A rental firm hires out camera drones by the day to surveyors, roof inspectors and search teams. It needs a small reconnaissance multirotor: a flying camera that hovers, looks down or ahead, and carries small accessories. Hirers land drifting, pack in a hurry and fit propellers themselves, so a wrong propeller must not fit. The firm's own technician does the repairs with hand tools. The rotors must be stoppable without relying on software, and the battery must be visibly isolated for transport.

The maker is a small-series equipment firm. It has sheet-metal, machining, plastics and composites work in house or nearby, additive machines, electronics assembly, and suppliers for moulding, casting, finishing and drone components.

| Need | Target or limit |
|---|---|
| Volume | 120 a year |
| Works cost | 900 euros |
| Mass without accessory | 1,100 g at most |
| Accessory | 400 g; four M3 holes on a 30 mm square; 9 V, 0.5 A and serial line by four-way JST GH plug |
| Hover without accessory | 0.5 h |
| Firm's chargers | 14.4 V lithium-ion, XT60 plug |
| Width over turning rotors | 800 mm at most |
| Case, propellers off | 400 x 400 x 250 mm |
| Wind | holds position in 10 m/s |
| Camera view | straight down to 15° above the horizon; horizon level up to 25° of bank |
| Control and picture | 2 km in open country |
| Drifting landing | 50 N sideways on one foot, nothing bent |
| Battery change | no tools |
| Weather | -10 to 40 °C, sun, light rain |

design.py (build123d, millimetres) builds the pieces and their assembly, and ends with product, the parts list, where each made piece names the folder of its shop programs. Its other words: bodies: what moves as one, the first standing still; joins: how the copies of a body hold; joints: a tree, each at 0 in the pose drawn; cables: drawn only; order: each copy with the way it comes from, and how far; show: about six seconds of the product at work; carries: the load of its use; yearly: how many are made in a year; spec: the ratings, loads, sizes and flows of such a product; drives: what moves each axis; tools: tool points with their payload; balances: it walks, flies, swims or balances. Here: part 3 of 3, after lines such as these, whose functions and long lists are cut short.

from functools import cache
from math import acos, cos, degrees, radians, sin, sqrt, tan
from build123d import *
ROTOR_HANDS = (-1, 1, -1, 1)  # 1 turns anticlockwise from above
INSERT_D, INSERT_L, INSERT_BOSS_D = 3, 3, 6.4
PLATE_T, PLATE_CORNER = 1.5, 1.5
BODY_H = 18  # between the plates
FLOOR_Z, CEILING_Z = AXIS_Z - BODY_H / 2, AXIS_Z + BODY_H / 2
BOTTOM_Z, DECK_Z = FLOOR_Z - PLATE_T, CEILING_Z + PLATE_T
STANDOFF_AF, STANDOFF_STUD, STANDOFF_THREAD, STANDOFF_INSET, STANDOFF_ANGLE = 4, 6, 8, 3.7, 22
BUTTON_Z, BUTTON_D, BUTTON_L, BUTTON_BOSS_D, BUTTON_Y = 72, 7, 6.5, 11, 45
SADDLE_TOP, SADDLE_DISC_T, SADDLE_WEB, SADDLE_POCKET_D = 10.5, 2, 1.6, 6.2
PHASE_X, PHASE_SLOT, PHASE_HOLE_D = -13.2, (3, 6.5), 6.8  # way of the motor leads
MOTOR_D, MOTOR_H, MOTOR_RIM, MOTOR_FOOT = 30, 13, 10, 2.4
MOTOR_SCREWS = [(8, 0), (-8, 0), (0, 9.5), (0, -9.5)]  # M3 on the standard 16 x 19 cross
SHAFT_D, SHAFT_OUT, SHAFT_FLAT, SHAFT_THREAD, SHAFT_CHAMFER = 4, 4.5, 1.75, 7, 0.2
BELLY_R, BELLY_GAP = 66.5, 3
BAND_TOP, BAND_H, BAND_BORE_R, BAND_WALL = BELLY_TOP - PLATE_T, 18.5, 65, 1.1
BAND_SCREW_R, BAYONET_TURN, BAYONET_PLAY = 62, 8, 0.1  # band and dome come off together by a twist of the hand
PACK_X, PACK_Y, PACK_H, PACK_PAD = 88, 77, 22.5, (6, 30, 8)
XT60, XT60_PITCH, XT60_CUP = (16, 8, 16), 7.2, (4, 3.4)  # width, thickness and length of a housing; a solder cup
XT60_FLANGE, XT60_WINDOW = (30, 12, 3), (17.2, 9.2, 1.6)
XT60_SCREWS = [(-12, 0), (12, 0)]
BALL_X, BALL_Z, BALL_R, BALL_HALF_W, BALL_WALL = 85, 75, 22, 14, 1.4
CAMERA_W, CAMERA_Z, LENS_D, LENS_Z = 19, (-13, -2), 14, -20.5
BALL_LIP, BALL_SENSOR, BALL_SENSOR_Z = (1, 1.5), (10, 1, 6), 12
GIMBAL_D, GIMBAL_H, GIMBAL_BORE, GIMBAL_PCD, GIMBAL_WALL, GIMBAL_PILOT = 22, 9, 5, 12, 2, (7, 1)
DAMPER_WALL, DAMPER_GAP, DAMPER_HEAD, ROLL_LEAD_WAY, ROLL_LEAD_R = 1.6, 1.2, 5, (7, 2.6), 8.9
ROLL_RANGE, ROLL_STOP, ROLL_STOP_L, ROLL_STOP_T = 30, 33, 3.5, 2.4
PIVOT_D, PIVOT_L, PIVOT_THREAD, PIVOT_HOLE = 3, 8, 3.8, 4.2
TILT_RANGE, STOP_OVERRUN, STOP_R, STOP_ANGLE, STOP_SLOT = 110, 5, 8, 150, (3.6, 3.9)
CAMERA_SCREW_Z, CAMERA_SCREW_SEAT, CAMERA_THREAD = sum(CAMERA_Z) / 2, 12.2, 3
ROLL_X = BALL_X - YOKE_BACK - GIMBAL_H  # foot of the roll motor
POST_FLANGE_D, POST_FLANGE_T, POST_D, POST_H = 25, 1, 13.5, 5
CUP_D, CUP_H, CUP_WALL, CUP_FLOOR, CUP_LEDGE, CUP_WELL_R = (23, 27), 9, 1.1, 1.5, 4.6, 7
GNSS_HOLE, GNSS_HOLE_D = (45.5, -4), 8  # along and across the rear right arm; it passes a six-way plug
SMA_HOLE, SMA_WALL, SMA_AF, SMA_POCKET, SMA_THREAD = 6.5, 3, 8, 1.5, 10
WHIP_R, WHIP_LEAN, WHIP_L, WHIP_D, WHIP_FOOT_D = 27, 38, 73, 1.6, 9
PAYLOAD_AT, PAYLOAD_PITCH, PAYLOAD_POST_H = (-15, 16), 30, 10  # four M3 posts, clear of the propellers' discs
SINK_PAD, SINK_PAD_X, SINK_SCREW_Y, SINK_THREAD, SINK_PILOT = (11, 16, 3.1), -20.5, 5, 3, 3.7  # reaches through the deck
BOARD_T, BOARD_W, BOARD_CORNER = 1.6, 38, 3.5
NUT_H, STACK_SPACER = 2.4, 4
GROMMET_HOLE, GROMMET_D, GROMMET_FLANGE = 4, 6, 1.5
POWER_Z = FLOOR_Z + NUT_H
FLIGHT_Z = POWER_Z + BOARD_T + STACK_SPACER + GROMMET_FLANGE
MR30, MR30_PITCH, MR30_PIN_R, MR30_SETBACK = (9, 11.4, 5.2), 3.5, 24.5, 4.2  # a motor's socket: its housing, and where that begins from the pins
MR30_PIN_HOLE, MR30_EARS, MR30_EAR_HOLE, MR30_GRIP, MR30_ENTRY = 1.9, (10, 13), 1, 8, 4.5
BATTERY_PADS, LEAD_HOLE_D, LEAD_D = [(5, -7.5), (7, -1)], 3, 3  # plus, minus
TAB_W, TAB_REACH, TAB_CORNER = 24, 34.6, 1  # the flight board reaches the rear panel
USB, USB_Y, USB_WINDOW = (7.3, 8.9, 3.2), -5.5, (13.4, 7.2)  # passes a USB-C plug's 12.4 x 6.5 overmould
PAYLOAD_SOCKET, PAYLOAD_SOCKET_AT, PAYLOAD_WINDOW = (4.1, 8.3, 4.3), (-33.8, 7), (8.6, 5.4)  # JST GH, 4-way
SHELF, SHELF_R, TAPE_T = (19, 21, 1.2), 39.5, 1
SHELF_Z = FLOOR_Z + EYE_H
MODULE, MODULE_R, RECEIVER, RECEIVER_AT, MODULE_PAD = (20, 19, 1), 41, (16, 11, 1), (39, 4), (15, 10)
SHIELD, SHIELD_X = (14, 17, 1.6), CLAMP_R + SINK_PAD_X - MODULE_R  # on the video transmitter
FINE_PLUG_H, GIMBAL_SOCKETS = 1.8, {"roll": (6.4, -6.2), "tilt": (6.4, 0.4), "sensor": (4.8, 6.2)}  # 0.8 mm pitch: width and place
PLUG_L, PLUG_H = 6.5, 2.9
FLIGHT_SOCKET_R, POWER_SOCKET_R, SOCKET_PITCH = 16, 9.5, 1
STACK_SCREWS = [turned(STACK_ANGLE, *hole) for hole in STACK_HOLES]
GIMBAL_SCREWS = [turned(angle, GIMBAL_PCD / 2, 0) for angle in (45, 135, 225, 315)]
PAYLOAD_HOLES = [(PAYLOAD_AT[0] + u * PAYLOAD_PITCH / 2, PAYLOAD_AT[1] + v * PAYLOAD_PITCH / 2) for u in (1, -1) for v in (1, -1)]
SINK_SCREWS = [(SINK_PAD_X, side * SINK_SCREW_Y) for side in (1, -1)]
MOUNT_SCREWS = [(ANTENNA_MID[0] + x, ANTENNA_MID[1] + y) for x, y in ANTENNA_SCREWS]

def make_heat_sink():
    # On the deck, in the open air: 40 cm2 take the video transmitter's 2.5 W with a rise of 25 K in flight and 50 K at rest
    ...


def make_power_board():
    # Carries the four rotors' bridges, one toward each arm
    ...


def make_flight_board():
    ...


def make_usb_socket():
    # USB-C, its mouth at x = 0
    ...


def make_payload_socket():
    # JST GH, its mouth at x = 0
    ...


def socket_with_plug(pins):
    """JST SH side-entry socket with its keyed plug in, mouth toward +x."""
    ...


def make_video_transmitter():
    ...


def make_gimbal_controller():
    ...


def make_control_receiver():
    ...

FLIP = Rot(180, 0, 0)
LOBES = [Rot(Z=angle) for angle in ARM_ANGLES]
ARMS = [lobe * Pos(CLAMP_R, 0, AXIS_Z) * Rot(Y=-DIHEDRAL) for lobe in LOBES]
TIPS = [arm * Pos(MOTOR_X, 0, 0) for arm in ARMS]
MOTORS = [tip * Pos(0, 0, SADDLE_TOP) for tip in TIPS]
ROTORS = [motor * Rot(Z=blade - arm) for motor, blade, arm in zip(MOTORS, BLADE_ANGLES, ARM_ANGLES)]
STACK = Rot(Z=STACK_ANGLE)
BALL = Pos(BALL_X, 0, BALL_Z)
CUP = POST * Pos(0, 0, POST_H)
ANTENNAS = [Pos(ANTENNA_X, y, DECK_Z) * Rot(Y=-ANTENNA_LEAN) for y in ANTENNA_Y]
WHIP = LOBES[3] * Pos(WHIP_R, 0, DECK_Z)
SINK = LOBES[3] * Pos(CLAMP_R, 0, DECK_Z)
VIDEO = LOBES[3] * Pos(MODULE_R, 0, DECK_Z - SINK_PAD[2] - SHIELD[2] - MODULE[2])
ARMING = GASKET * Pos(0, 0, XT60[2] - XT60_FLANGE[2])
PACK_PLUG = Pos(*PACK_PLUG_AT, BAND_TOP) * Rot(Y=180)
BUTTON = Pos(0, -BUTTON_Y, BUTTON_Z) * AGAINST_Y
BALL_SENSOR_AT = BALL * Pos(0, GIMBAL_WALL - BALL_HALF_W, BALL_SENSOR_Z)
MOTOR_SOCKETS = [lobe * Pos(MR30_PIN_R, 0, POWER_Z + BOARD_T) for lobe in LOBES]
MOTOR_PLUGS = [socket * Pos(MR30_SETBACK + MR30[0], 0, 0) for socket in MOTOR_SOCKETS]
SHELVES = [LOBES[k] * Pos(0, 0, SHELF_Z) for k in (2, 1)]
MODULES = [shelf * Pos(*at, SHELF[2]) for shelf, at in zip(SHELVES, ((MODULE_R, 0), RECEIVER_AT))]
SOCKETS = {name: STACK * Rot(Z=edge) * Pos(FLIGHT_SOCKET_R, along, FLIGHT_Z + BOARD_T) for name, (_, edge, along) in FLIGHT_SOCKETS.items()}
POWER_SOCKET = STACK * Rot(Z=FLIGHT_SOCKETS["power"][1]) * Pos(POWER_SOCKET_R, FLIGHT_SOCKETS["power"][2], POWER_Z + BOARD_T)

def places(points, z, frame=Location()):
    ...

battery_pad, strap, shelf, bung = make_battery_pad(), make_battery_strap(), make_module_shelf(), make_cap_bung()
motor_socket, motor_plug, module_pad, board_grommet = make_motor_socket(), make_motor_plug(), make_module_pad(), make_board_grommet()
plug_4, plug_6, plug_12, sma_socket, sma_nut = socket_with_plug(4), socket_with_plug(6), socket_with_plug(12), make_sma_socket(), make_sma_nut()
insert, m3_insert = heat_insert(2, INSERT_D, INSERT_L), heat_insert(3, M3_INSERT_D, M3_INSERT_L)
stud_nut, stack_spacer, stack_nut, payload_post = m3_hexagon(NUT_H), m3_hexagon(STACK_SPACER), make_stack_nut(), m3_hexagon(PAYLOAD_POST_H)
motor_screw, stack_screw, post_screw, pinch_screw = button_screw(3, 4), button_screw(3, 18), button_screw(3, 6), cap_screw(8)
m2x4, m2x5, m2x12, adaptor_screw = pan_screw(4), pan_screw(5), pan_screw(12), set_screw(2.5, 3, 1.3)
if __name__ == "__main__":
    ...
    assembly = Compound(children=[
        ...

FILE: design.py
        *[at * payload_post for at in places(PAYLOAD_HOLES, DECK_Z)],  # Payload post
        *[at * FLIP * post_screw for at in places(PAYLOAD_HOLES, CEILING_Z)],  # Post screw
        SINK * make_heat_sink(),  # Heat sink-1
        VIDEO * make_video_transmitter(),  # Video transmitter-1
        *[at * FLIP * m2x5 for at in places(SINK_SCREWS, -SINK_PAD[2] - SHIELD[2] - MODULE[2], SINK)],  # Transmitter screw
        *[at * FLIP * insert for at in places(MOUNT_SCREWS, DECK_Z)],  # Mount insert
        *[at * FLIP * m2x5 for at in places(MOUNT_SCREWS, CEILING_Z)],  # Mount screw

        *[at * FLIP * stack_screw for at in places(STACK_SCREWS, BOTTOM_Z)],  # Stack screw
        *[at * stud_nut for at in places(STACK_SCREWS, FLOOR_Z)],  # Stud nut
        STACK * Pos(0, 0, POWER_Z) * make_power_board(),  # Power board-1
        *[at * stack_spacer for at in places(STACK_SCREWS, POWER_Z + BOARD_T)],  # Stack spacer
        STACK * Pos(0, 0, FLIGHT_Z) * make_flight_board(),  # Flight board-1
        *[at * board_grommet for at in places(STACK_SCREWS, FLIGHT_Z)],  # Board grommet
        *[at * stack_nut for at in places(STACK_SCREWS, FLIGHT_Z + BOARD_T + GROMMET_FLANGE)],  # Stack nut
        SOCKETS["service"] * socket_with_plug(3),  # Three-way connector-1
        *[SOCKETS[name] * plug_4 for name in ("video", "gimbal")],  # Four-way connector
        SOCKETS["button"] * socket_with_plug(5),  # Five-way connector-1
        *[SOCKETS[name] * plug_6 for name in ("satellite", "receiver")],  # Six-way connector
        *[at * plug_12 for at in (SOCKETS["power"], POWER_SOCKET)],  # Twelve-way connector
        Pos(-TAB_REACH, USB_Y, FLIGHT_Z + BOARD_T) * make_usb_socket(),  # USB socket-1
        Pos(*PAYLOAD_SOCKET_AT, FLIGHT_Z + BOARD_T) * make_payload_socket(),  # Payload socket-1
        *[at * motor_socket for at in MOTOR_SOCKETS],  # Motor socket
        *[at * motor_plug for at in MOTOR_PLUGS],  # Motor plug
        *[at * shelf for at in SHELVES],  # Module shelf
        *[at * module_pad for at in MODULES],  # Module pad
        MODULES[0] * Pos(0, 0, TAPE_T) * make_gimbal_controller(),  # Gimbal controller-1
        MODULES[1] * Pos(0, 0, TAPE_T) * make_control_receiver(),  # Control receiver-1
    ])


# ================================================================ wiring
def spot(frame, x=0, y=0, z=0):
    return (frame * Pos(x, y, z)).position


def cable(d, colour, *corners):
    """A cable through its corners, each rounded to over three diameters. A body's name among the corners says what carries those after it."""
    way, body = [], "frame"
    for corner in corners:
        if isinstance(corner, str):
            body = corner
        else:
            way.append((body, Vector(corner)))
    runs = [(b - a).normalized() for (_, a), (_, b) in zip(way, way[1:])]
    through = [(*way[0], runs[0])]
    for (body, corner), before, after in zip(way[1:], runs, runs[1:]):
        radius, half = 3.15 * d, radians(before.get_angle(after)) / 2
        middle = corner + (after - before).normalized() * radius * (1 / cos(half) - 1)
        bend = [(body, corner - before * radius * tan(half), before), (body, middle, (before + after).normalized()), (body, corner + after * radius * tan(half), after)]
        through += bend if half > 0.4 else bend[::2]
    through.append((*way[-1], runs[-1]))
    return {"d": d, "finish": f"{colour} rubber", "through": [[body, [round(v, 2) for v in at], [round(v, 3) for v in run]] for body, at, run in through]}


def ribbon(colours, across, *corners):
    """Thin cores side by side at the plugs' pitch; across is the way from one to the next."""
    shifts = [Vector(across) * (k - (len(colours) - 1) / 2) for k in range(len(colours))]
    return [cable(min(0.8, Vector(across).length), colour, *[c if isinstance(c, str) else Vector(c) + shift for c in corners]) for colour, shift in zip(colours, shifts)]


def flat_loop(colours, *corners):
    """A ribbon that lies flat and turns corners, its cores at a pitch of 1 mm."""
    corners = [Vector(corner) for corner in corners]
    sides = [Vector(0, 0, 1).cross(b - a).normalized() for a, b in zip(corners, corners[1:])]
    mitres = [(a + b) / (1 + a.dot(b)) for a, b in zip(sides[:1] + sides, sides + sides[-1:])]
    return [cable(0.8, colour, *[corner + mitre * (k - (len(colours) - 1) / 2) for corner, mitre in zip(corners, mitres)]) for k, colour in enumerate(colours)]


def heading(frame, x=0, y=0, z=0):
    return [round(v, 5) for v in spot(frame, x, y, z) - spot(frame)]

def wiring():
    cables = []
    power_top, plug_end = POWER_Z + BOARD_T, PLUG_L / 2 + 1
    module_top, module_edge = SHELF_Z + SHELF[2] + TAPE_T + MODULE[2], MODULE_R - MODULE[0] / 2
    module_z, video_z = module_top + PLUG_H / 2, spot(VIDEO).Z + MODULE[2] + PLUG_H / 2
    right_front, right_rear, left_rear, left_front = LOBES

    def plugged(name, run, empty=0):
        """The end at a socket of the flight board, and a corner straight out from it. So many of the plug's last ways are empty."""
        y = -empty * SOCKET_PITCH / 2
        return spot(SOCKETS[name], plug_end, y, PLUG_H / 2), spot(SOCKETS[name], plug_end + run, y, PLUG_H / 2)

    def from_controller(name, z):
        """The end at a socket of the gimbal controller, and a corner over the flight board's edge."""
        y = GIMBAL_SOCKETS[name][1]
        return spot(left_rear, module_edge, y, module_top + FINE_PLUG_H / 2), spot(left_rear, 22, min(y, 3.5), z)

    for plug, arm, tip in zip(MOTOR_PLUGS, ARMS, TIPS):
        for k, colour in zip((-1, 0, 1), ("black", "blue", "red")):
            cables.append(cable(1.6, colour, spot(plug, MR30_GRIP, k * MR30_PITCH, MR30[2] / 2), spot(arm, -12, 2.3 * k, -1.2), spot(arm, 20, 1.7 * k, -1),
                                spot(tip, PHASE_X, 1.7 * k, -1), spot(tip, PHASE_X, 1.7 * k, SADDLE_TOP + MOTOR_FOOT + 0.2)))

    # The heavy leads run out and back side by side, so that their fields cancel; none touches a plate.
    cup_z, lane_z, half = -XT60[2] - XT60_CUP[1] / 2, power_top + 3.7, XT60_PITCH / 2
    plus_pad, minus_pad = (spot(STACK, *pad, power_top + LEAD_D / 2) for pad in BATTERY_PADS)
    for colour, side, corners in (("red", -1, [(3.6, 56.5, 32.4), (37, 52.3, 36), (38.5, PACK_Y / 2, 39.5)]), ("black", 1, [(-3.6, 56.5, 32.5), (34, 46, 34.5), (35, PACK_Y / 2, 37)])):
        cables.append(cable(LEAD_D, colour, spot(PACK_PLUG, side * half, 0, XT60[2] / 2), *corners))
    cables += [
        cable(LEAD_D, "black", spot(PACK_PLUG, half, 0, cup_z), (6.9, 29, lane_z), (6.9, 13, lane_z), minus_pad),
        cable(LEAD_D, "red", spot(PACK_PLUG, -half, 0, cup_z), (10.1, 29, lane_z), spot(right_front, 3.9, 10.3, lane_z), spot(right_front, 22, 10.3, lane_z),
              spot(right_front, 29, 10, 69.2), spot(right_front, 37, 8.9, 69.4), spot(ARMING, half, 0, cup_z)),
        cable(LEAD_D, "red", spot(ARMING, -half, 0, cup_z), spot(right_front, 28, 6.6, 68.8), spot(right_front, 21.5, 7.1, lane_z), spot(right_front, 14, 7.1, lane_z), plus_pad),
    ]

    serial, receiver_edge, host_y = ("red", "black", "yellow", "green"), RECEIVER_AT[0] - RECEIVER[0] / 2, GIMBAL_SOCKETS["sensor"][1]
    cables += [
        *ribbon(("orange", "orange", "red", "black", "black", "brown", "yellow", "green", *["white"] * 4), heading(left_rear, y=1),
                *plugged("power", 2.8), spot(POWER_SOCKET, FLIGHT_SOCKET_R - POWER_SOCKET_R + plug_end + 2.8, 0, 2.9), spot(POWER_SOCKET, plug_end, 0, PLUG_H / 2)),
        *ribbon(serial, heading(left_rear, y=1), *plugged("gimbal", 2.5), spot(left_rear, 28, host_y + 1, 72.6), spot(left_rear, MODULE_R - 3.2, host_y, 72.6)),
        *ribbon(serial, heading(right_rear, y=1), *plugged("receiver", 1.5, empty=2), spot(right_rear, 28, RECEIVER_AT[1], module_z),
                spot(right_rear, receiver_edge, RECEIVER_AT[1], module_z)),
        *ribbon(serial, (0, 0, 0.6), *plugged("button", 5, empty=1), (11, -29, 70), (0, -32, BUTTON_Z), spot(BUTTON, z=-BUTTON_L)),
        # The signal leads between deck and body have loops, on which the deck lifts 50 mm to bare their plugs.
        # Video transmitter (its loop lies in the left bay), satellite receiver (six cores), and the antennas' coaxial leads.
        *flat_loop(serial, *plugged("video", 4), (7.5, 33, 70.2), (7.5, 47, 71.5), (-5, 47, 71.8), (-5, 37, 72), (4.4, 28, 72.2),
                   spot(left_front, module_edge - 4.5, 5.5, video_z), spot(left_front, module_edge, 5.5, video_z)),
        cable(1.4, "black", *plugged("satellite", 9), spot(right_rear, 29.3, -14, 73), spot(right_rear, 20, -14, 72.6), spot(right_rear, 20, -4, 73),
              spot(right_rear, *GNSS_HOLE, 69.1), spot(right_rear, *GNSS_HOLE, DECK_Z + POST_H + 3.1), spot(CUP, -11.5, 0, CUP_LEDGE - PLUG_H / 2),
              spot(CUP, -6.8, 0, CUP_LEDGE - PLUG_H / 2)),
        cable(1, "grey", spot(ANTENNAS[0], z=3), spot(ANTENNAS[0], z=-4.7), (3, -2, 71.7), (-5, -2, 71.7), (-5, -15, 71.9), spot(right_rear, 23, 8.2, 72.4),
              spot(right_rear, receiver_edge + 1.1, 8.2, module_z - 0.3)),
        cable(1, "grey", spot(ANTENNAS[1], z=3), spot(ANTENNAS[1], z=-5.6), (8, -2.5, 71.6), (8, 3, 74.2), (10, 11, 74.2), spot(left_front, 22, 0, 71.6),
              spot(left_front, module_edge + 1, 0, video_z - 0.4)),  # from deck to deck, over the gimbal's leads
        cable(0.8, "grey", spot(WHIP * Rot(Y=WHIP_LEAN), z=2), spot(WHIP * Rot(Y=WHIP_LEAN), z=-3.2), (-8, 12, 74.3), (-24, 10, 74.3), (-24, 3, 74.3), (-12, -1, 74.3),
              spot(right_rear, 20, -0.2, 74), spot(right_rear, receiver_edge + 1.1, -0.2, module_z - 0.3)),
        # Roll and tilt motors (a three-core lead for the phases and one for the angle sensor), ball sensor (four cores) and camera.
        # All but the roll motor's twist in the hollow shafts, which their flat plugs pass edgewise. The camera's has its loop under the deck.
        *ribbon(("black", "brown"), (0, 0, 0.8), *from_controller("roll", 72.2), (0, 9, 72.6), (27, 9, 72.4), (38, 0, BALL_Z - ROLL_LEAD_R),
                (ROLL_X, 0, BALL_Z - ROLL_LEAD_R)),
        *ribbon(("black", "brown"), (0, 0, 0.8), *from_controller("tilt", 72.2), (-4, 7.2, 72.6), (27, 7.2, 72.6), (37, 0, 72.6), (43, 0, BALL_Z - 1.1), "yoke",
                spot(BALL, -24.4, 0, -1.1), spot(BALL, -24.4, -14, -1.1), spot(BALL, -19, -21.7, -1.1), spot(BALL, -GIMBAL_D / 2, -21.7, -1.1)),
        cable(1, "blue", *from_controller("sensor", 72.2), (-7, 5.5, 72.6), (26, 5.5, 73), (36, -0.8, 74), (43, 0, BALL_Z + 0.2), "yoke",
              spot(BALL, -24.6, 0, 0.2), spot(BALL, -24.6, -17.5, 0.2), spot(BALL, -16.5, -26, 0.2), spot(BALL, -0.8, -26, 0.2), "ball",
              spot(BALL, -0.8, -7, 0.6), spot(BALL, -8.6, -7, 5), spot(BALL, -8.6, -10, BALL_SENSOR_Z), spot(BALL_SENSOR_AT, -4.7, 1.9, 0)),
        cable(0.8, "grey", spot(left_front, module_edge, -5.5, video_z), spot(left_front, 25, -5.5, 73.9), (12.5, 6, 74.3), (12.5, -7.5, 74.3), (19, -7.5, 74.3), (30, 4, 74.3),
              (38, 1, 74.4), (43, 0, BALL_Z + 1.3), "yoke",
              spot(BALL, -24.6, 0, 1.3), spot(BALL, -24.6, -17.5, 1.3), spot(BALL, -16.5, -26, 1.3), spot(BALL, 0.8, -26, 1.3), "ball", spot(BALL, 0.8, -2, 0)),
    ]
    return cables


# ================================================================ the product
def copies(name, count, first=1):
    return [f"{name}-{k}" for k in range(first, first + count)]


def share(name, each, k):
    """The copies that belong to unit k (from 1), of a piece that every unit has so many of."""
    return copies(name, each, each * (k - 1) + 1)


def put(what, way=None, travel=30):
    step = {"put": [what] if isinstance(what, str) else what}
    return step | {"from": list(way), "travel": travel} if way else step


def made(folder, material, finish):
    return {"folder": folder, "material": material, "finish": finish}


def bought(name, finish, material, grams, **more):
    return {"bought": name, "finish": finish, "material": material, "grams": grams} | more


def standard(name):
    return {"bought": name, "finish": "blackened steel"}


def tapped(d, pitch, points, start, end, male=False):
    return [{"male": male, "d": d, "pitch": pitch, "from": [x, y, start], "to": [x, y, end]} for x, y in points]


UP, DOWN = (0, 0, 1), (0, 0, -1)
CENTRE = [(0, 0)]
ALLOY, STEEL = "aluminium 6061-T6", "bearing steel 100Cr6"
ANODISED, PRINTED, BLACK = "#2a282e anodised", "#2f3035 plastic", "black plastic"
MOTOR = "brushless outrunner motor 2506, 800 rpm/V, 14.4 V 15 A, 12 slots 14 poles"
GIMBAL_MOTOR = "brushless gimbal motor 1804 with hollow shaft and angle sensor, 9 V 2.5 W"
CAMERA = "19 mm HD camera module with M12 lens, fed over its coaxial lead, 5 V 1.5 W"
SMA = "SMA bulkhead socket with nut and coaxial pigtail"
HANDS = ["Clockwise", "Anticlockwise"]
ROTOR_NAMES = ["front right rotor", "rear right rotor", "rear left rotor", "front left rotor"]
FLIGHT_CONNECTORS = ["Three-way connector-1", *copies("Four-way connector", 2), "Five-way connector-1", *copies("Six-way connector", 2),
                     "Twelve-way connector-1", "USB socket-1", "Payload socket-1"]


def handed(kind, k):
    return f"{HANDS[(k - 1) % 2]} {kind}-{(k + 1) // 2}"


def motor_rotor(k):
    return [f"Motor {part}-{k}" for part in ("bell", "magnets", "shaft", "clip")] + share("Motor bearing inner ring", 2, k)


def motor_stator(k):
    return [f"Motor {part}-{k}" for part in ("base", "stator", "winding")] + share("Motor bearing outer ring", 2, k)


def arm_steps(k):
    along, back, up, down = (heading(ARMS[k - 1], *way) for way in ((1, 0, 0), (-1, 0, 0), UP, DOWN))
    return [
        put(f"Motor saddle-{k}"), put(f"Lead bush-{k}", up), put(motor_stator(k) + motor_rotor(k), up), put(share("Motor screw", 4, k), down),
        {"group": f"tube {k}", "steps": [put(f"Arm tube-{k}"), put(f"Arm sleeve-{k}", back, 50), put(f"Tube grommet-{k}", back), put(f"Tube plug-{k}", along)]},
        put(f"@tube {k}", down),
        {"group": f"leg {k}", "steps": [put(f"Motor cap-{k}"), put(f"Leg-{k}", down), put(f"Leg tip-{k}", down)]},
        put(f"@leg {k}", down), put(share("Pinch screw", 4, k), down),
        put(handed("adaptor", k), up),  # pushed home on the shaft's end
        put(f"Set screw-{k}", heading(ROTORS[k - 1], y=1), 10),
    ]


def assembly_order():
    left, right, ahead, behind = (0, 1, 0), (0, -1, 0), (1, 0, 0), (-1, 0, 0)
    antenna_up, antenna_down = heading(ANTENNAS[0], z=1), heading(ANTENNAS[0], z=-1)
    steps = [put("Lower plate-1"), put(copies("Stack screw", 4), DOWN), put(copies("Stud nut", 4), UP), put(copies("Lower clamp", 4), UP),
             put(copies("Key screw", 4), DOWN)]
    for k in range(1, 5):
        steps += [{"group": f"arm {k}", "steps": arm_steps(k)}, put(f"@arm {k}", UP), put(f"Upper clamp-{k}", heading(ARMS[k - 1], z=1)),
                  put(share("Clamp screw", 4, k), DOWN)]
    steps += [
        {"group": "belly", "steps": [put("Belly plate-1"), put(copies("Belly spacer", 8) + copies("Battery pad", 2), DOWN),
                                     put(copies("Battery strap", 2)) | {"in_place": "threaded"}]},
        put("@belly", DOWN), put(copies("Standoff", 8), UP),
        {"group": "power", "steps": [put("Power board-1"), put(["Twelve-way connector-2", *copies("Motor socket", 4)], UP)]},
        put("@power", UP), put(copies("Stack spacer", 4), UP), put("Battery socket-1", UP), put(copies("Socket screw", 2), DOWN),
        *[put(f"Motor plug-{k}") | {"path": [heading(lobe, x=MR30_ENTRY + 0.3), [0, 0, 30]]} for k, lobe in enumerate(LOBES, 1)],
        {"group": "flight", "steps": [
            put("Flight board-1"), put(FLIGHT_CONNECTORS, UP),
            put(copies("Board grommet", 4), UP)]},
        put("@flight", UP), put(copies("Stack nut", 4), UP), put(["Side panel-1", "Rear panel-1"], UP),
        {"group": "switch", "steps": [put("Switch panel-1"), put("Safety button-1", right)]}, put("@switch", UP),
        {"group": "nose", "steps": [
            put("Yoke-1"), put(copies("Cover insert", 2), right), put("Stop insert-1", left),
            put(["Gimbal stator-1", "Gimbal rotor-1"], behind), put(share("Rotor screw", 4, 1), ahead),
            {"group": "ball", "steps": [
                put("Ball motor half-1"), put(copies("Ball insert", 2), left), put(["Gimbal stator-2", "Gimbal rotor-2"], right), put(share("Rotor screw", 4, 2), left),
                put("Ball sensor-1", left), put(["Camera-1", "Camera lens-1"], left), put("Ball pivot half-1", left), put("Pivot insert-1", left),
                put(copies("Ball screw", 2) + ["Camera screw-1"], left)]},
            put("@ball", ahead, 50), put(copies("Stator screw", 4), right), put(["Pivot screw-1", "Stop screw-1"], left),
            put("Yoke cover-1", right), put(copies("Cover screw", 2), right),
            {"group": "housing", "steps": [put("Nose housing-1"), put(copies("Nose insert", 2), DOWN), put(copies("Gimbal damper", 4), ahead)]},
            put("@housing", behind), put(copies("Damper screw", 4), behind)]},
        put("@nose", UP, 40), put(copies("Nose screw", 2), DOWN),
        put(copies("Module shelf", 2), UP), put(copies("Module pad", 2), UP), put(["Gimbal controller-1", "Control receiver-1"], UP),
        {"group": "deck", "steps": [
            put("Upper plate-1"),
            {"group": "antenna mount", "steps": [put("Antenna mount-1"), put(copies("Mount insert", 2), DOWN), put(copies("Antenna socket", 2), antenna_down),
                                                 put(copies("Antenna nut", 2), antenna_up)]},
            put("@antenna mount", UP), put(copies("Mount screw", 2), DOWN),
            put("Deck grommet-1", UP),  # on the satellite receiver's lead, whose lower plug then goes into the flight board
            put("Deck plug-1", UP), put(copies("Payload post", 4), UP), put(copies("Post screw", 4), DOWN),
            put("Heat sink-1", UP), put("Video transmitter-1", DOWN), put(copies("Transmitter screw", 2), DOWN),
            put("Whip foot-1", UP), put("Whip antenna-1", heading(WHIP * Rot(Y=WHIP_LEAN), z=1)),
            # The arming socket hangs on its leads, and is drawn up to the deck as that is laid on
            {"group": "arming", "steps": [put("Arming socket-1"), put("Arming gasket-1", UP)]}, put("@arming", DOWN), put(copies("Arming screw", 2), UP)]},
        put("@deck", UP, 40), put("Satellite post-1", UP), put(copies("Deck screw", 16), UP),
        put("Satellite cup-1", UP), put(copies("Cup screw", 2), UP), put("Satellite receiver-1", UP), put("Satellite cap-1", UP), put(copies("Cap bung", 2), UP),
        put(["Long antenna-1", "Video antenna-1"], antenna_up),
        put("Battery-1", DOWN, 40), put("Battery plug-1", DOWN),
        {"group": "bowl", "steps": [put("Belly band-1"), put(copies("Band insert", 4), UP), put(copies("Band screw", 4), UP), put("Dome-1", DOWN)]},
        put("@bowl", DOWN, 40) | {"turn": {"at": [0, 0, BAND_TOP], "axis": list(UP), "angle": -BAYONET_TURN}},
    ]
    for k in range(1, 5):
        steps += [put(piece, heading(ARMS[k - 1], z=1)) for piece in (handed("propeller", k), f"Propeller cap-{k}", f"Propeller screw-{k}")]
    return steps + [put("Arming plug-1", UP)]


def each(first, second, how, count=4):
    return [[f"{first}-{k}", f"{second}-{k}", how] for k in range(1, count + 1)]


def all_on(pieces, carrier, how):
    return [[piece, carrier, how] for piece in pieces]


product = {
    "name": "Reconnaissance quadrotor",
    "yearly": 120,
    "pieces": {
        "Lower plate": made("lower_plate", ALLOY, ANODISED),
        "Upper plate": made("upper_plate", ALLOY, ANODISED),
        "Belly plate": made("belly_plate", "phenolic laminate", "#26262b plastic"),
        "Lower clamp": made("lower_clamp", ALLOY, ANODISED),
        "Upper clamp": made("upper_clamp", ALLOY, ANODISED),
        "Side panel": made("side_panel", "ASA", PRINTED),
        "Rear panel": made("rear_panel", "ASA", PRINTED),
        "Switch panel": made("switch_panel", "ASA", PRINTED),
        "Nose housing": made("nose_housing", "ASA", PRINTED),
        "Arm sleeve": made("arm_sleeve", ALLOY, ANODISED),
        "Motor saddle": made("motor_saddle", ALLOY, ANODISED),
        "Motor cap": made("motor_cap", ALLOY, ANODISED),
        "Leg": made("leg", "aluminium 7075-T6", "#4a484e anodised"),
        "Clockwise adaptor": made("clockwise_adaptor", ALLOY, "aluminium"),
        "Anticlockwise adaptor": made("anticlockwise_adaptor", ALLOY, "#a8283c anodised"),
        "Propeller cap": made("prop_cap", ALLOY, "aluminium"),
        "Belly band": made("belly_band", "PETG", "#3b4142 paint"),
        "Dome": made("dome", "PC", "#48484a plastic"),
        "Battery pad": made("battery_pad", "rubber EPDM", "black rubber"),
        "Arming gasket": made("arming_gasket", "rubber EPDM", "black rubber"),
        "Heat sink": made("heat_sink", ALLOY, ANODISED),
        "Yoke": made("yoke", "ASA", PRINTED),
        "Yoke cover": made("yoke_cover", "ASA", PRINTED),
        "Ball motor half": made("ball_motor_half", "ASA", "#3a3d42 plastic"),
        "Ball pivot half": made("ball_pivot_half", "ASA", "#3a3d42 plastic"),
        "Satellite post": made("satellite_post", ALLOY, "#c9b37c anodised"),
        "Satellite cup": made("satellite_cup", "ASA", PRINTED),
        "Satellite cap": made("satellite_cap", "ASA", PRINTED),
        "Antenna mount": made("antenna_mount", "ASA", "#4a474d plastic"),
        "Whip foot": made("whip_foot", "ASA", PRINTED),
        "Module shelf": made("module_shelf", "ASA", PRINTED),
        "Power board": made("power_board", "FR4", "green plastic"),
        "Flight board": made("flight_board", "FR4", "blue plastic"),
        "Module pad": made("module_pad", "foam", "grey foam"),

        # An arm first bends at 190 Hz in a rigid clamp and at 170 Hz and more on the plates, and the frame twists at 150 to 165 Hz: all over the
        # rotors' 128. The blades pass at 145 to 165 Hz in hover, and at up to 257; against that, gyroscope and camera sit on dampers.
        "Arm tube": bought("roll-wrapped carbon fibre tube 14 x 10, 120 GPa, cut to length and drilled", "#302d35 plastic", "carbon fibre", 21),
        "Motor base": bought(MOTOR, "#77787d paint", ALLOY, 4.2, threads=tapped(3, 0.5, MOTOR_SCREWS, 0, MOTOR_FOOT)),
        "Motor stator": bought(MOTOR, "#55703a paint", "electrical steel M270-35A", 9.6),
        "Motor winding": bought(MOTOR, "copper", "copper", 9),
        "Motor bell": bought(MOTOR, "#35363b paint", "mild steel S235", 9),
        "Motor magnets": bought(MOTOR, "nickel", "sintered steel", 5.3),
        "Motor shaft": bought(MOTOR, "steel", STEEL, 1.5, threads=tapped(2.5, 0.45, CENTRE, MOTOR_H + SHAFT_OUT, MOTOR_H + SHAFT_OUT - SHAFT_THREAD)),
        "Motor clip": bought(MOTOR, "blackened steel", "spring steel", 0.1),
        "Motor bearing outer ring": bought(MOTOR, "steel", STEEL, 0.7),
        "Motor bearing inner ring": bought(MOTOR, "steel", STEEL, 0.3),
        "Clockwise propeller": bought("propeller 10 x 4.5 inch, clockwise, glass-filled nylon, keyed bore", "#38363c plastic", "PA6-GF30", 11),
        "Anticlockwise propeller": bought("propeller 10 x 4.5 inch, anticlockwise, glass-filled nylon, keyed bore", "#38363c plastic", "PA6-GF30", 11),
        "Gimbal stator": bought(GIMBAL_MOTOR, ANODISED, ALLOY, 8, threads=tapped(2, 0.4, GIMBAL_SCREWS, 0, 2.6)),
        "Gimbal rotor": bought(GIMBAL_MOTOR, ANODISED, ALLOY, 7, threads=tapped(2, 0.4, GIMBAL_SCREWS, GIMBAL_H, GIMBAL_H - 2.6)),
        "Ball sensor": bought("six-axis inertial sensor module for a gimbal, 10 x 6, 3.3 V 5 mA", "green plastic", "FR4", 0.3),
        "Camera": bought(CAMERA, BLACK, "ABS", 11, threads=[
            {"male": False, "d": 2, "pitch": 0.4, "from": [0, side * CAMERA_W / 2, CAMERA_SCREW_Z], "to": [0, side * (CAMERA_W / 2 - CAMERA_THREAD), CAMERA_SCREW_Z]}
            for side in (1, -1)]),
        "Camera lens": bought(CAMERA, "#3c3466 paint", "glass", 0.4),
        "Battery": bought("lithium-ion battery pack 4S1P 21700, 14.4 V 5 Ah 60 A, with 60 A fuse, protection and thermistor", "#2b4f9c plastic", "PVC", 315),
        "Battery strap": bought("hook-and-loop strap 12 x 250", "black fabric", "fabric", 2.5),
        "Battery socket": bought("XT60 panel socket with front flange and two M2.5 nuts, 60 A", "#e0a628 plastic", "PA6", 5,
                                 threads=tapped(2.5, 0.45, XT60_SCREWS, -PLATE_T, -PLATE_T - XT60_FLANGE[2])),
        "Battery plug": bought("XT60 plug, 60 A", "#e0a628 plastic", "PA6", 3.5),
        "Arming socket": bought("XT60 panel socket with rear flange and two M2.5 nuts, 60 A", "#e0a628 plastic", "PA6", 5,
                                threads=tapped(2.5, 0.45, XT60_SCREWS, XT60_FLANGE[2] - XT60[2], -XT60[2])),
        "Motor socket": bought("MR30 three-pole socket for a board, 15 A", "#e0a628 plastic", "PA6", 1.5),
        "Motor plug": bought("MR30 three-pole plug, 15 A", "#e0a628 plastic", "PA6", 1.2),
        "Arming plug": bought("XT60 loop plug (arming switch), 60 A", "#e0a628 plastic", "PA6", 4.5),
        "Safety button": bought("7 mm latching push button switch, 30 V 0.5 A, with 3.3 V lamp", "#2e1c26 plastic", "PC", 1.2),
        "Satellite receiver": bought("GNSS receiver module with compass, 15 x 15, 5 V 0.2 W", "#b9a58c plastic", "FR4", 4),
        "Video transmitter": bought("5.8 GHz video transmitter module in a metal case, 9 V 3 W", "aluminium", "FR4", 4),
        "Gimbal controller": bought("two-axis gimbal controller module, 9 V 0.6 A", "green plastic", "FR4", 3.5),
        "Control receiver": bought("868 MHz diversity receiver module, 5 V 0.5 W", "green plastic", "FR4", 1.5),
        "Antenna socket": bought(SMA, "gold", "brass C360", 2.6, threads=tapped(6.35, 0.706, CENTRE, 0, SMA_THREAD, male=True)),
        "Antenna nut": bought("SMA nut 1/4-36", "blackened steel", "brass C360", 0.4, threads=tapped(6.35, 0.706, CENTRE, 0, 2)),
        "Long antenna": bought("868 MHz rod antenna, SMA", "#1c1b20 plastic", "TPU", 9, threads=tapped(6.35, 0.706, CENTRE, 0, 4.5)),
        "Video antenna": bought("5.8 GHz stub antenna, SMA", "#1c1b20 plastic", "TPU", 3, threads=tapped(6.35, 0.706, CENTRE, 0, 4.5)),
        "Whip antenna": bought("868 MHz quarter-wave whip antenna", "#77767c plastic", "PA6", 0.8),
        "Three-way connector": bought("JST SH connector, 3-way socket and plug", "white plastic", "PA6", 0.17),
        "Four-way connector": bought("JST SH connector, 4-way socket and plug", "white plastic", "PA6", 0.2),
        "Five-way connector": bought("JST SH connector, 5-way socket and plug", "white plastic", "PA6", 0.22),
        "Six-way connector": bought("JST SH connector, 6-way socket and plug", "white plastic", "PA6", 0.25),
        "Twelve-way connector": bought("JST SH connector, 12-way socket and plug", "white plastic", "PA6", 0.45),
        "USB socket": bought("USB-C socket for a board", "steel", "stainless steel 304", 0.7),
        "Payload socket": bought("JST GH socket, 4-way, 1 A", "white plastic", "PA6", 0.2),
        "Board grommet": bought("M3 damping grommet for a 4 mm hole", "blue rubber", "silicone", 0.1),
        "Gimbal damper": bought("M3 damping grommet for a 4 mm hole, soft", "blue rubber", "silicone", 0.1),
        "Deck grommet": bought("slit cable grommet for an 8 mm hole", "black rubber", "rubber", 0.3),
        "Deck plug": bought("rubber blanking plug with a knob, for a 4 mm hole", "black rubber", "rubber", 0.15),
        "Cap bung": bought("rubber blanking plug for a 2.4 mm hole", "black rubber", "rubber", 0.02),
        "Tube grommet": bought("open grommet for a 10 mm bore", "black rubber", "rubber", 0.25),
        "Lead bush": bought("rubber cable sleeve 5.5 x 0.6, 6 long", "black rubber", "rubber", 0.06),
        "Tube plug": bought("finned tube end plug for 14 x 2 tube", "#3f444c plastic", "LDPE", 0.4),
        "Leg tip": bought("rubber end cap for 4.5 mm rod", "black rubber", "rubber", 0.1),
        "Standoff": bought("aluminium hexagon standoff M2.5 x 18, male and female", ANODISED, ALLOY, 0.65,
                           threads=tapped(2.5, 0.45, CENTRE, BODY_H, BODY_H - STANDOFF_THREAD) + tapped(2.5, 0.45, CENTRE, 0, -STANDOFF_STUD, male=True)),
        "Belly spacer": bought("knurled press-in spacer with head, M2.5 x 4.5", "steel", "stainless steel 303", 0.4,
                               threads=tapped(2.5, 0.45, CENTRE, PLATE_T + BELLY_GAP, 0)),
        "Payload post": bought("aluminium hexagon spacer M3 x 10, tapped through", ANODISED, ALLOY, 0.55, threads=tapped(3, 0.5, CENTRE, 0, PAYLOAD_POST_H)),
        "Band screw": bought("shoulder screw M2, shoulder 3 x 1.6", "steel", "stainless steel 304", 0.3, threads=tapped(2, 0.4, CENTRE, 0, -INSERT_L, male=True)),
        "Damper screw": bought("shoulder screw M2, shoulder 3 x 4", "steel", "stainless steel 304", 0.45, threads=tapped(2, 0.4, CENTRE, 0, -GIMBAL_WALL, male=True)),
        "Stack spacer": bought("nylon hexagon spacer M3 x 4, tapped through", "white plastic", "PA6", 0.08, threads=tapped(3, 0.5, CENTRE, 0, STACK_SPACER)),
        "Pivot screw": bought("headless screw with shank, M3 x 8", "steel", "stainless steel 304", 0.4,
                              threads=tapped(3, 0.5, CENTRE, PIVOT_L, PIVOT_L - PIVOT_THREAD, male=True)),
        "Clamp screw": standard("ISO7380 M2.5x16"),
        "Socket screw": standard("ISO7380 M2.5x4"),
        "Motor screw": standard("ISO7380 M3x4"),
        "Stack screw": standard("ISO7380 M3x18"),
        "Set screw": standard("ISO4026 M2.5x3"),
        "Pinch screw": {"bought": "ISO4762 M2x8"},
        "Propeller screw": standard("ISO7380 M2.5x10"),  # with a nylon locking patch near the tip, 2.8 mm across at most
        "Post screw": standard("ISO7380 M3x6"),
        "Stack nut": {"bought": "ISO10511 M3"},
        "Stud nut": {"bought": "ISO4032 M3"},
        "Stop screw": standard("ISO4026 M3x8"),
        "Cup screw": {"bought": "ISO7045 M2x5", "finish": "stainless steel 304"},  # not magnetic, under the compass
        "Ball screw": standard("ISO7045 M2x12"),
        "Deck screw": standard("ISO7380 M2.5x8"),
        **{f"{name} screw": standard("ISO7380 M2.5x5") for name in ("Key", "Arming")},
        **{f"{name} screw": standard("ISO7045 M2x4") for name in ("Stator", "Rotor", "Cover")},
        **{f"{name} screw": standard("ISO7045 M2x5") for name in ("Mount", "Nose", "Camera", "Transmitter")},
        **{f"{name} insert": {"bought": "INSERT M2x3"} for name in ("Band", "Cover", "Ball", "Mount", "Nose")},
        **{f"{name} insert": {"bought": "INSERT M3x4"} for name in ("Pivot", "Stop")},
    },
    "bodies": {
        "frame": ["Lower plate-1"],
        **{name: motor_rotor(k) + [handed("adaptor", k), handed("propeller", k), f"Set screw-{k}", f"Propeller cap-{k}", f"Propeller screw-{k}"]
           for k, name in enumerate(ROTOR_NAMES, 1)},
        "yoke": ["Gimbal rotor-1", "Yoke-1", "Yoke cover-1", "Gimbal stator-2", "Stop insert-1", "Stop screw-1",
                 *share("Rotor screw", 4, 1), *copies("Stator screw", 4), *copies("Cover insert", 2), *copies("Cover screw", 2)],
        "ball": ["Gimbal rotor-2", "Ball motor half-1", "Ball pivot half-1", "Camera-1", "Camera lens-1", "Camera screw-1",
                 "Pivot insert-1", "Pivot screw-1", "Ball sensor-1",
                 *share("Rotor screw", 4, 2), *copies("Ball insert", 2), *copies("Ball screw", 2)],
    },
    "joins": [
        *each("Arm tube", "Upper clamp", "clamp"), *each("Arm tube", "Lower clamp", "clamp"),
        *each("Arm tube", "Motor saddle", "clamp"), *each("Arm tube", "Motor cap", "clamp"),
        *each("Tube grommet", "Arm tube", "press"), *each("Tube plug", "Arm tube", "press"),
        *each("Leg tip", "Leg", "press"), *each("Lead bush", "Motor saddle", "press"),
        *all_on(copies("Belly spacer", 8), "Belly plate-1", "press"), *all_on(copies("Cap bung", 2), "Satellite cap-1", "press"),
        ["Deck plug-1", "Upper plate-1", "snap"], *all_on(copies("Band screw", 4), "Belly plate-1", "snap"),
        # The inserts are knurled, and melted in
        *all_on(copies("Band insert", 4), "Belly band-1", "press"),
        *all_on(copies("Cover insert", 2) + ["Stop insert-1"], "Yoke-1", "press"), ["Pivot insert-1", "Ball pivot half-1", "press"],
        *all_on(copies("Ball insert", 2), "Ball motor half-1", "press"), *all_on(copies("Mount insert", 2), "Antenna mount-1", "press"),
        *all_on(copies("Nose insert", 2), "Nose housing-1", "press"),
        # The plugs are held by their sprung contacts, with some 20 N, and are pulled by hand
        ["Battery plug-1", "Battery socket-1", "press"], ["Arming plug-1", "Arming socket-1", "press"], *each("Motor plug", "Motor socket", "press"),
        # The straps are pulled tight and close by hook and loop
        *all_on(copies("Battery strap", 2), "Battery-1", "tie"),
        # epoxy
        *each("Arm sleeve", "Arm tube", "glue"), *each("Leg", "Motor cap", "glue"), ["Dome-1", "Belly band-1", "glue"],
        ["Safety button-1", "Switch panel-1", "glue"], ["Ball sensor-1", "Ball motor half-1", "glue"], *all_on(copies("Battery pad", 2), "Belly plate-1", "glue"),
        *all_on(["Satellite receiver-1", "Satellite cap-1"], "Satellite cup-1", "glue"),
        ["Whip antenna-1", "Whip foot-1", "glue"], ["Whip foot-1", "Upper plate-1", "glue"],
        # sealant, round the window in the deck
        ["Heat sink-1", "Upper plate-1", "glue"],
        # adhesive foam
        *each("Module pad", "Module shelf", "glue", 2), ["Gimbal controller-1", "Module pad-1", "glue"], ["Control receiver-1", "Module pad-2", "glue"],
        # Every screw in a metal thread is locked, by threadlocker, near plastics by varnish, or on the propellers by a nylon patch, and still undoes with its key.
        # Listed are those that turn with a rotor or have no head to tighten on
        *[[f"Set screw-{k}", handed("adaptor", k), "glue"] for k in range(1, 5)], *each("Propeller screw", "Motor shaft", "press"),
        ["Pivot screw-1", "Pivot insert-1", "glue"], ["Stop screw-1", "Stop insert-1", "glue"],
        *all_on(FLIGHT_CONNECTORS, "Flight board-1", "solder"),
        *all_on(["Twelve-way connector-2", *copies("Motor socket", 4)], "Power board-1", "solder"),
    ],
    "joints": [
        *[{"name": name, "type": "hinge", "on": "frame", "moves": name, "at": list(spot(motor)), "axis": heading(motor, z=1)} for name, motor in zip(ROTOR_NAMES, MOTORS)],
        # the nose housing's tongue ends its travel just beyond
        {"name": "camera roll", "type": "hinge", "on": "frame", "moves": "yoke", "at": [ROLL_X + GIMBAL_H, 0, BALL_Z], "axis": [1, 0, 0], "range": [-ROLL_RANGE, ROLL_RANGE]},
        # from straight down to 20 degrees above the horizon; the stop screw ends its travel just beyond
        {"name": "camera tilt", "type": "hinge", "on": "yoke", "moves": "ball", "at": [BALL_X, 0, BALL_Z], "axis": [0, -1, 0], "range": [0, TILT_RANGE]},
    ],
    "drives": [
        # 0.012 N m/A: 8.5 A rated, 12.5 A of phase current at the peak. Hover with payload takes 0.06 N m at 5,000 rpm (3.8 N a rotor),
        # twice that thrust 0.12 N m at 7,000 rpm; a charged battery gives 7,700 rpm and 9.2 N.
        *[{"joint": name, "by": [f"Motor stator-{k}", f"Motor bell-{k}"], "rated": 0.1, "peak": 0.15, "speed": 7700 * 6} for k, name in enumerate(ROTOR_NAMES, 1)],
        *[{"joint": name, "by": [f"Gimbal stator-{k}", f"Gimbal rotor-{k}"], "rated": 0.02, "peak": 0.03, "speed": 360} for k, name in enumerate(("camera roll", "camera tilt"), 1)],
    ],
    "tools": [{"on": "Payload post-1", "at": [*PAYLOAD_AT, DECK_Z + PAYLOAD_POST_H], "payload_kg": 0.4}],
    "carries": [{"on": copies("Payload post", 4), "newtons": 8}],  # the payload at twice its weight
    "balances": True,
    # With a reserve of 15 %, the battery's 72 Wh give 0.53 h of hover without payload (116 W), and 0.36 h with it (172 W).
    "spec": {"grams": 1100, "volts": 14.4, "run_hours": 0.5,
             "loads": [{"on": f"Motor saddle-{k}", "newtons": 9.2, "way": heading(motor, z=1)} for k, motor in enumerate(MOTORS, 1)]},
    # Rails
    #   14.4 V, 52 A peak: battery (60 A) with its fuse > XT60 > arming plug > power board > four bridges of 12.5 A, each held to 15 A by its own shunt.
    #     Pulling the arming plug cuts everything. Battery and arming leads are 2.5 mm2, phases 0.75 mm2.
    #   Gate drivers, 20 mA: battery > their own 0.25 A fuse on the power board > ribbon > safety button > ribbon > their own 9 V regulator.
    #     Nothing else hangs on this line but two measuring dividers.
    #   9 V, 1.6 A, for camera and payload only: 3 A converter and 2.5 A fuse on the power board > two cores of the ribbon > flight board > a fuse each for
    #     video transmitter with camera (0.5 A on 0.75), gimbal controller (0.6 A on 1) and payload socket (0.5 A on 0.75). It holds when the battery sags to 12 V.
    #   5 V, 0.6 A: converter and 1 A fuse on the power board > ribbon > flight board > a 0.25 A fuse each for control receiver and satellite receiver.
    #     On the bench, USB feeds the flight board.
    #   3.3 V: a regulator on each board > the bridges' processors (0.05 A); processor, inertial sensor, barometer, log memory, button's lamp (0.15 A).
    # Loads
    #   Rotor motors: three leads each, through the tube to an MR30 plug at their own bridge; sensorless, no brake. Throttle: the ribbon's white cores.
    #   Roll and tilt motors with their angle sensors, and the ball's inertial sensor: gimbal controller, one plug each.
    #   Camera: fed by the video transmitter through both hollow shafts.
    #   Safety button: it latches; when out, the gate drivers have no supply and all four rotors stop, whatever the processors do.
    "cables": wiring(),
    "order": assembly_order(),
    "show": [
        {"move": {name: hand * 1080 * k for name, hand in zip(ROTOR_NAMES, ROTOR_HANDS)} | {"camera tilt": tilt, "camera roll": roll}, "seconds": 1.5, "steady": True}
        for k, (tilt, roll) in enumerate(((TILT_RANGE, 0), (70, 28), (45, -28), (0, 0)), 1)
    ],
}
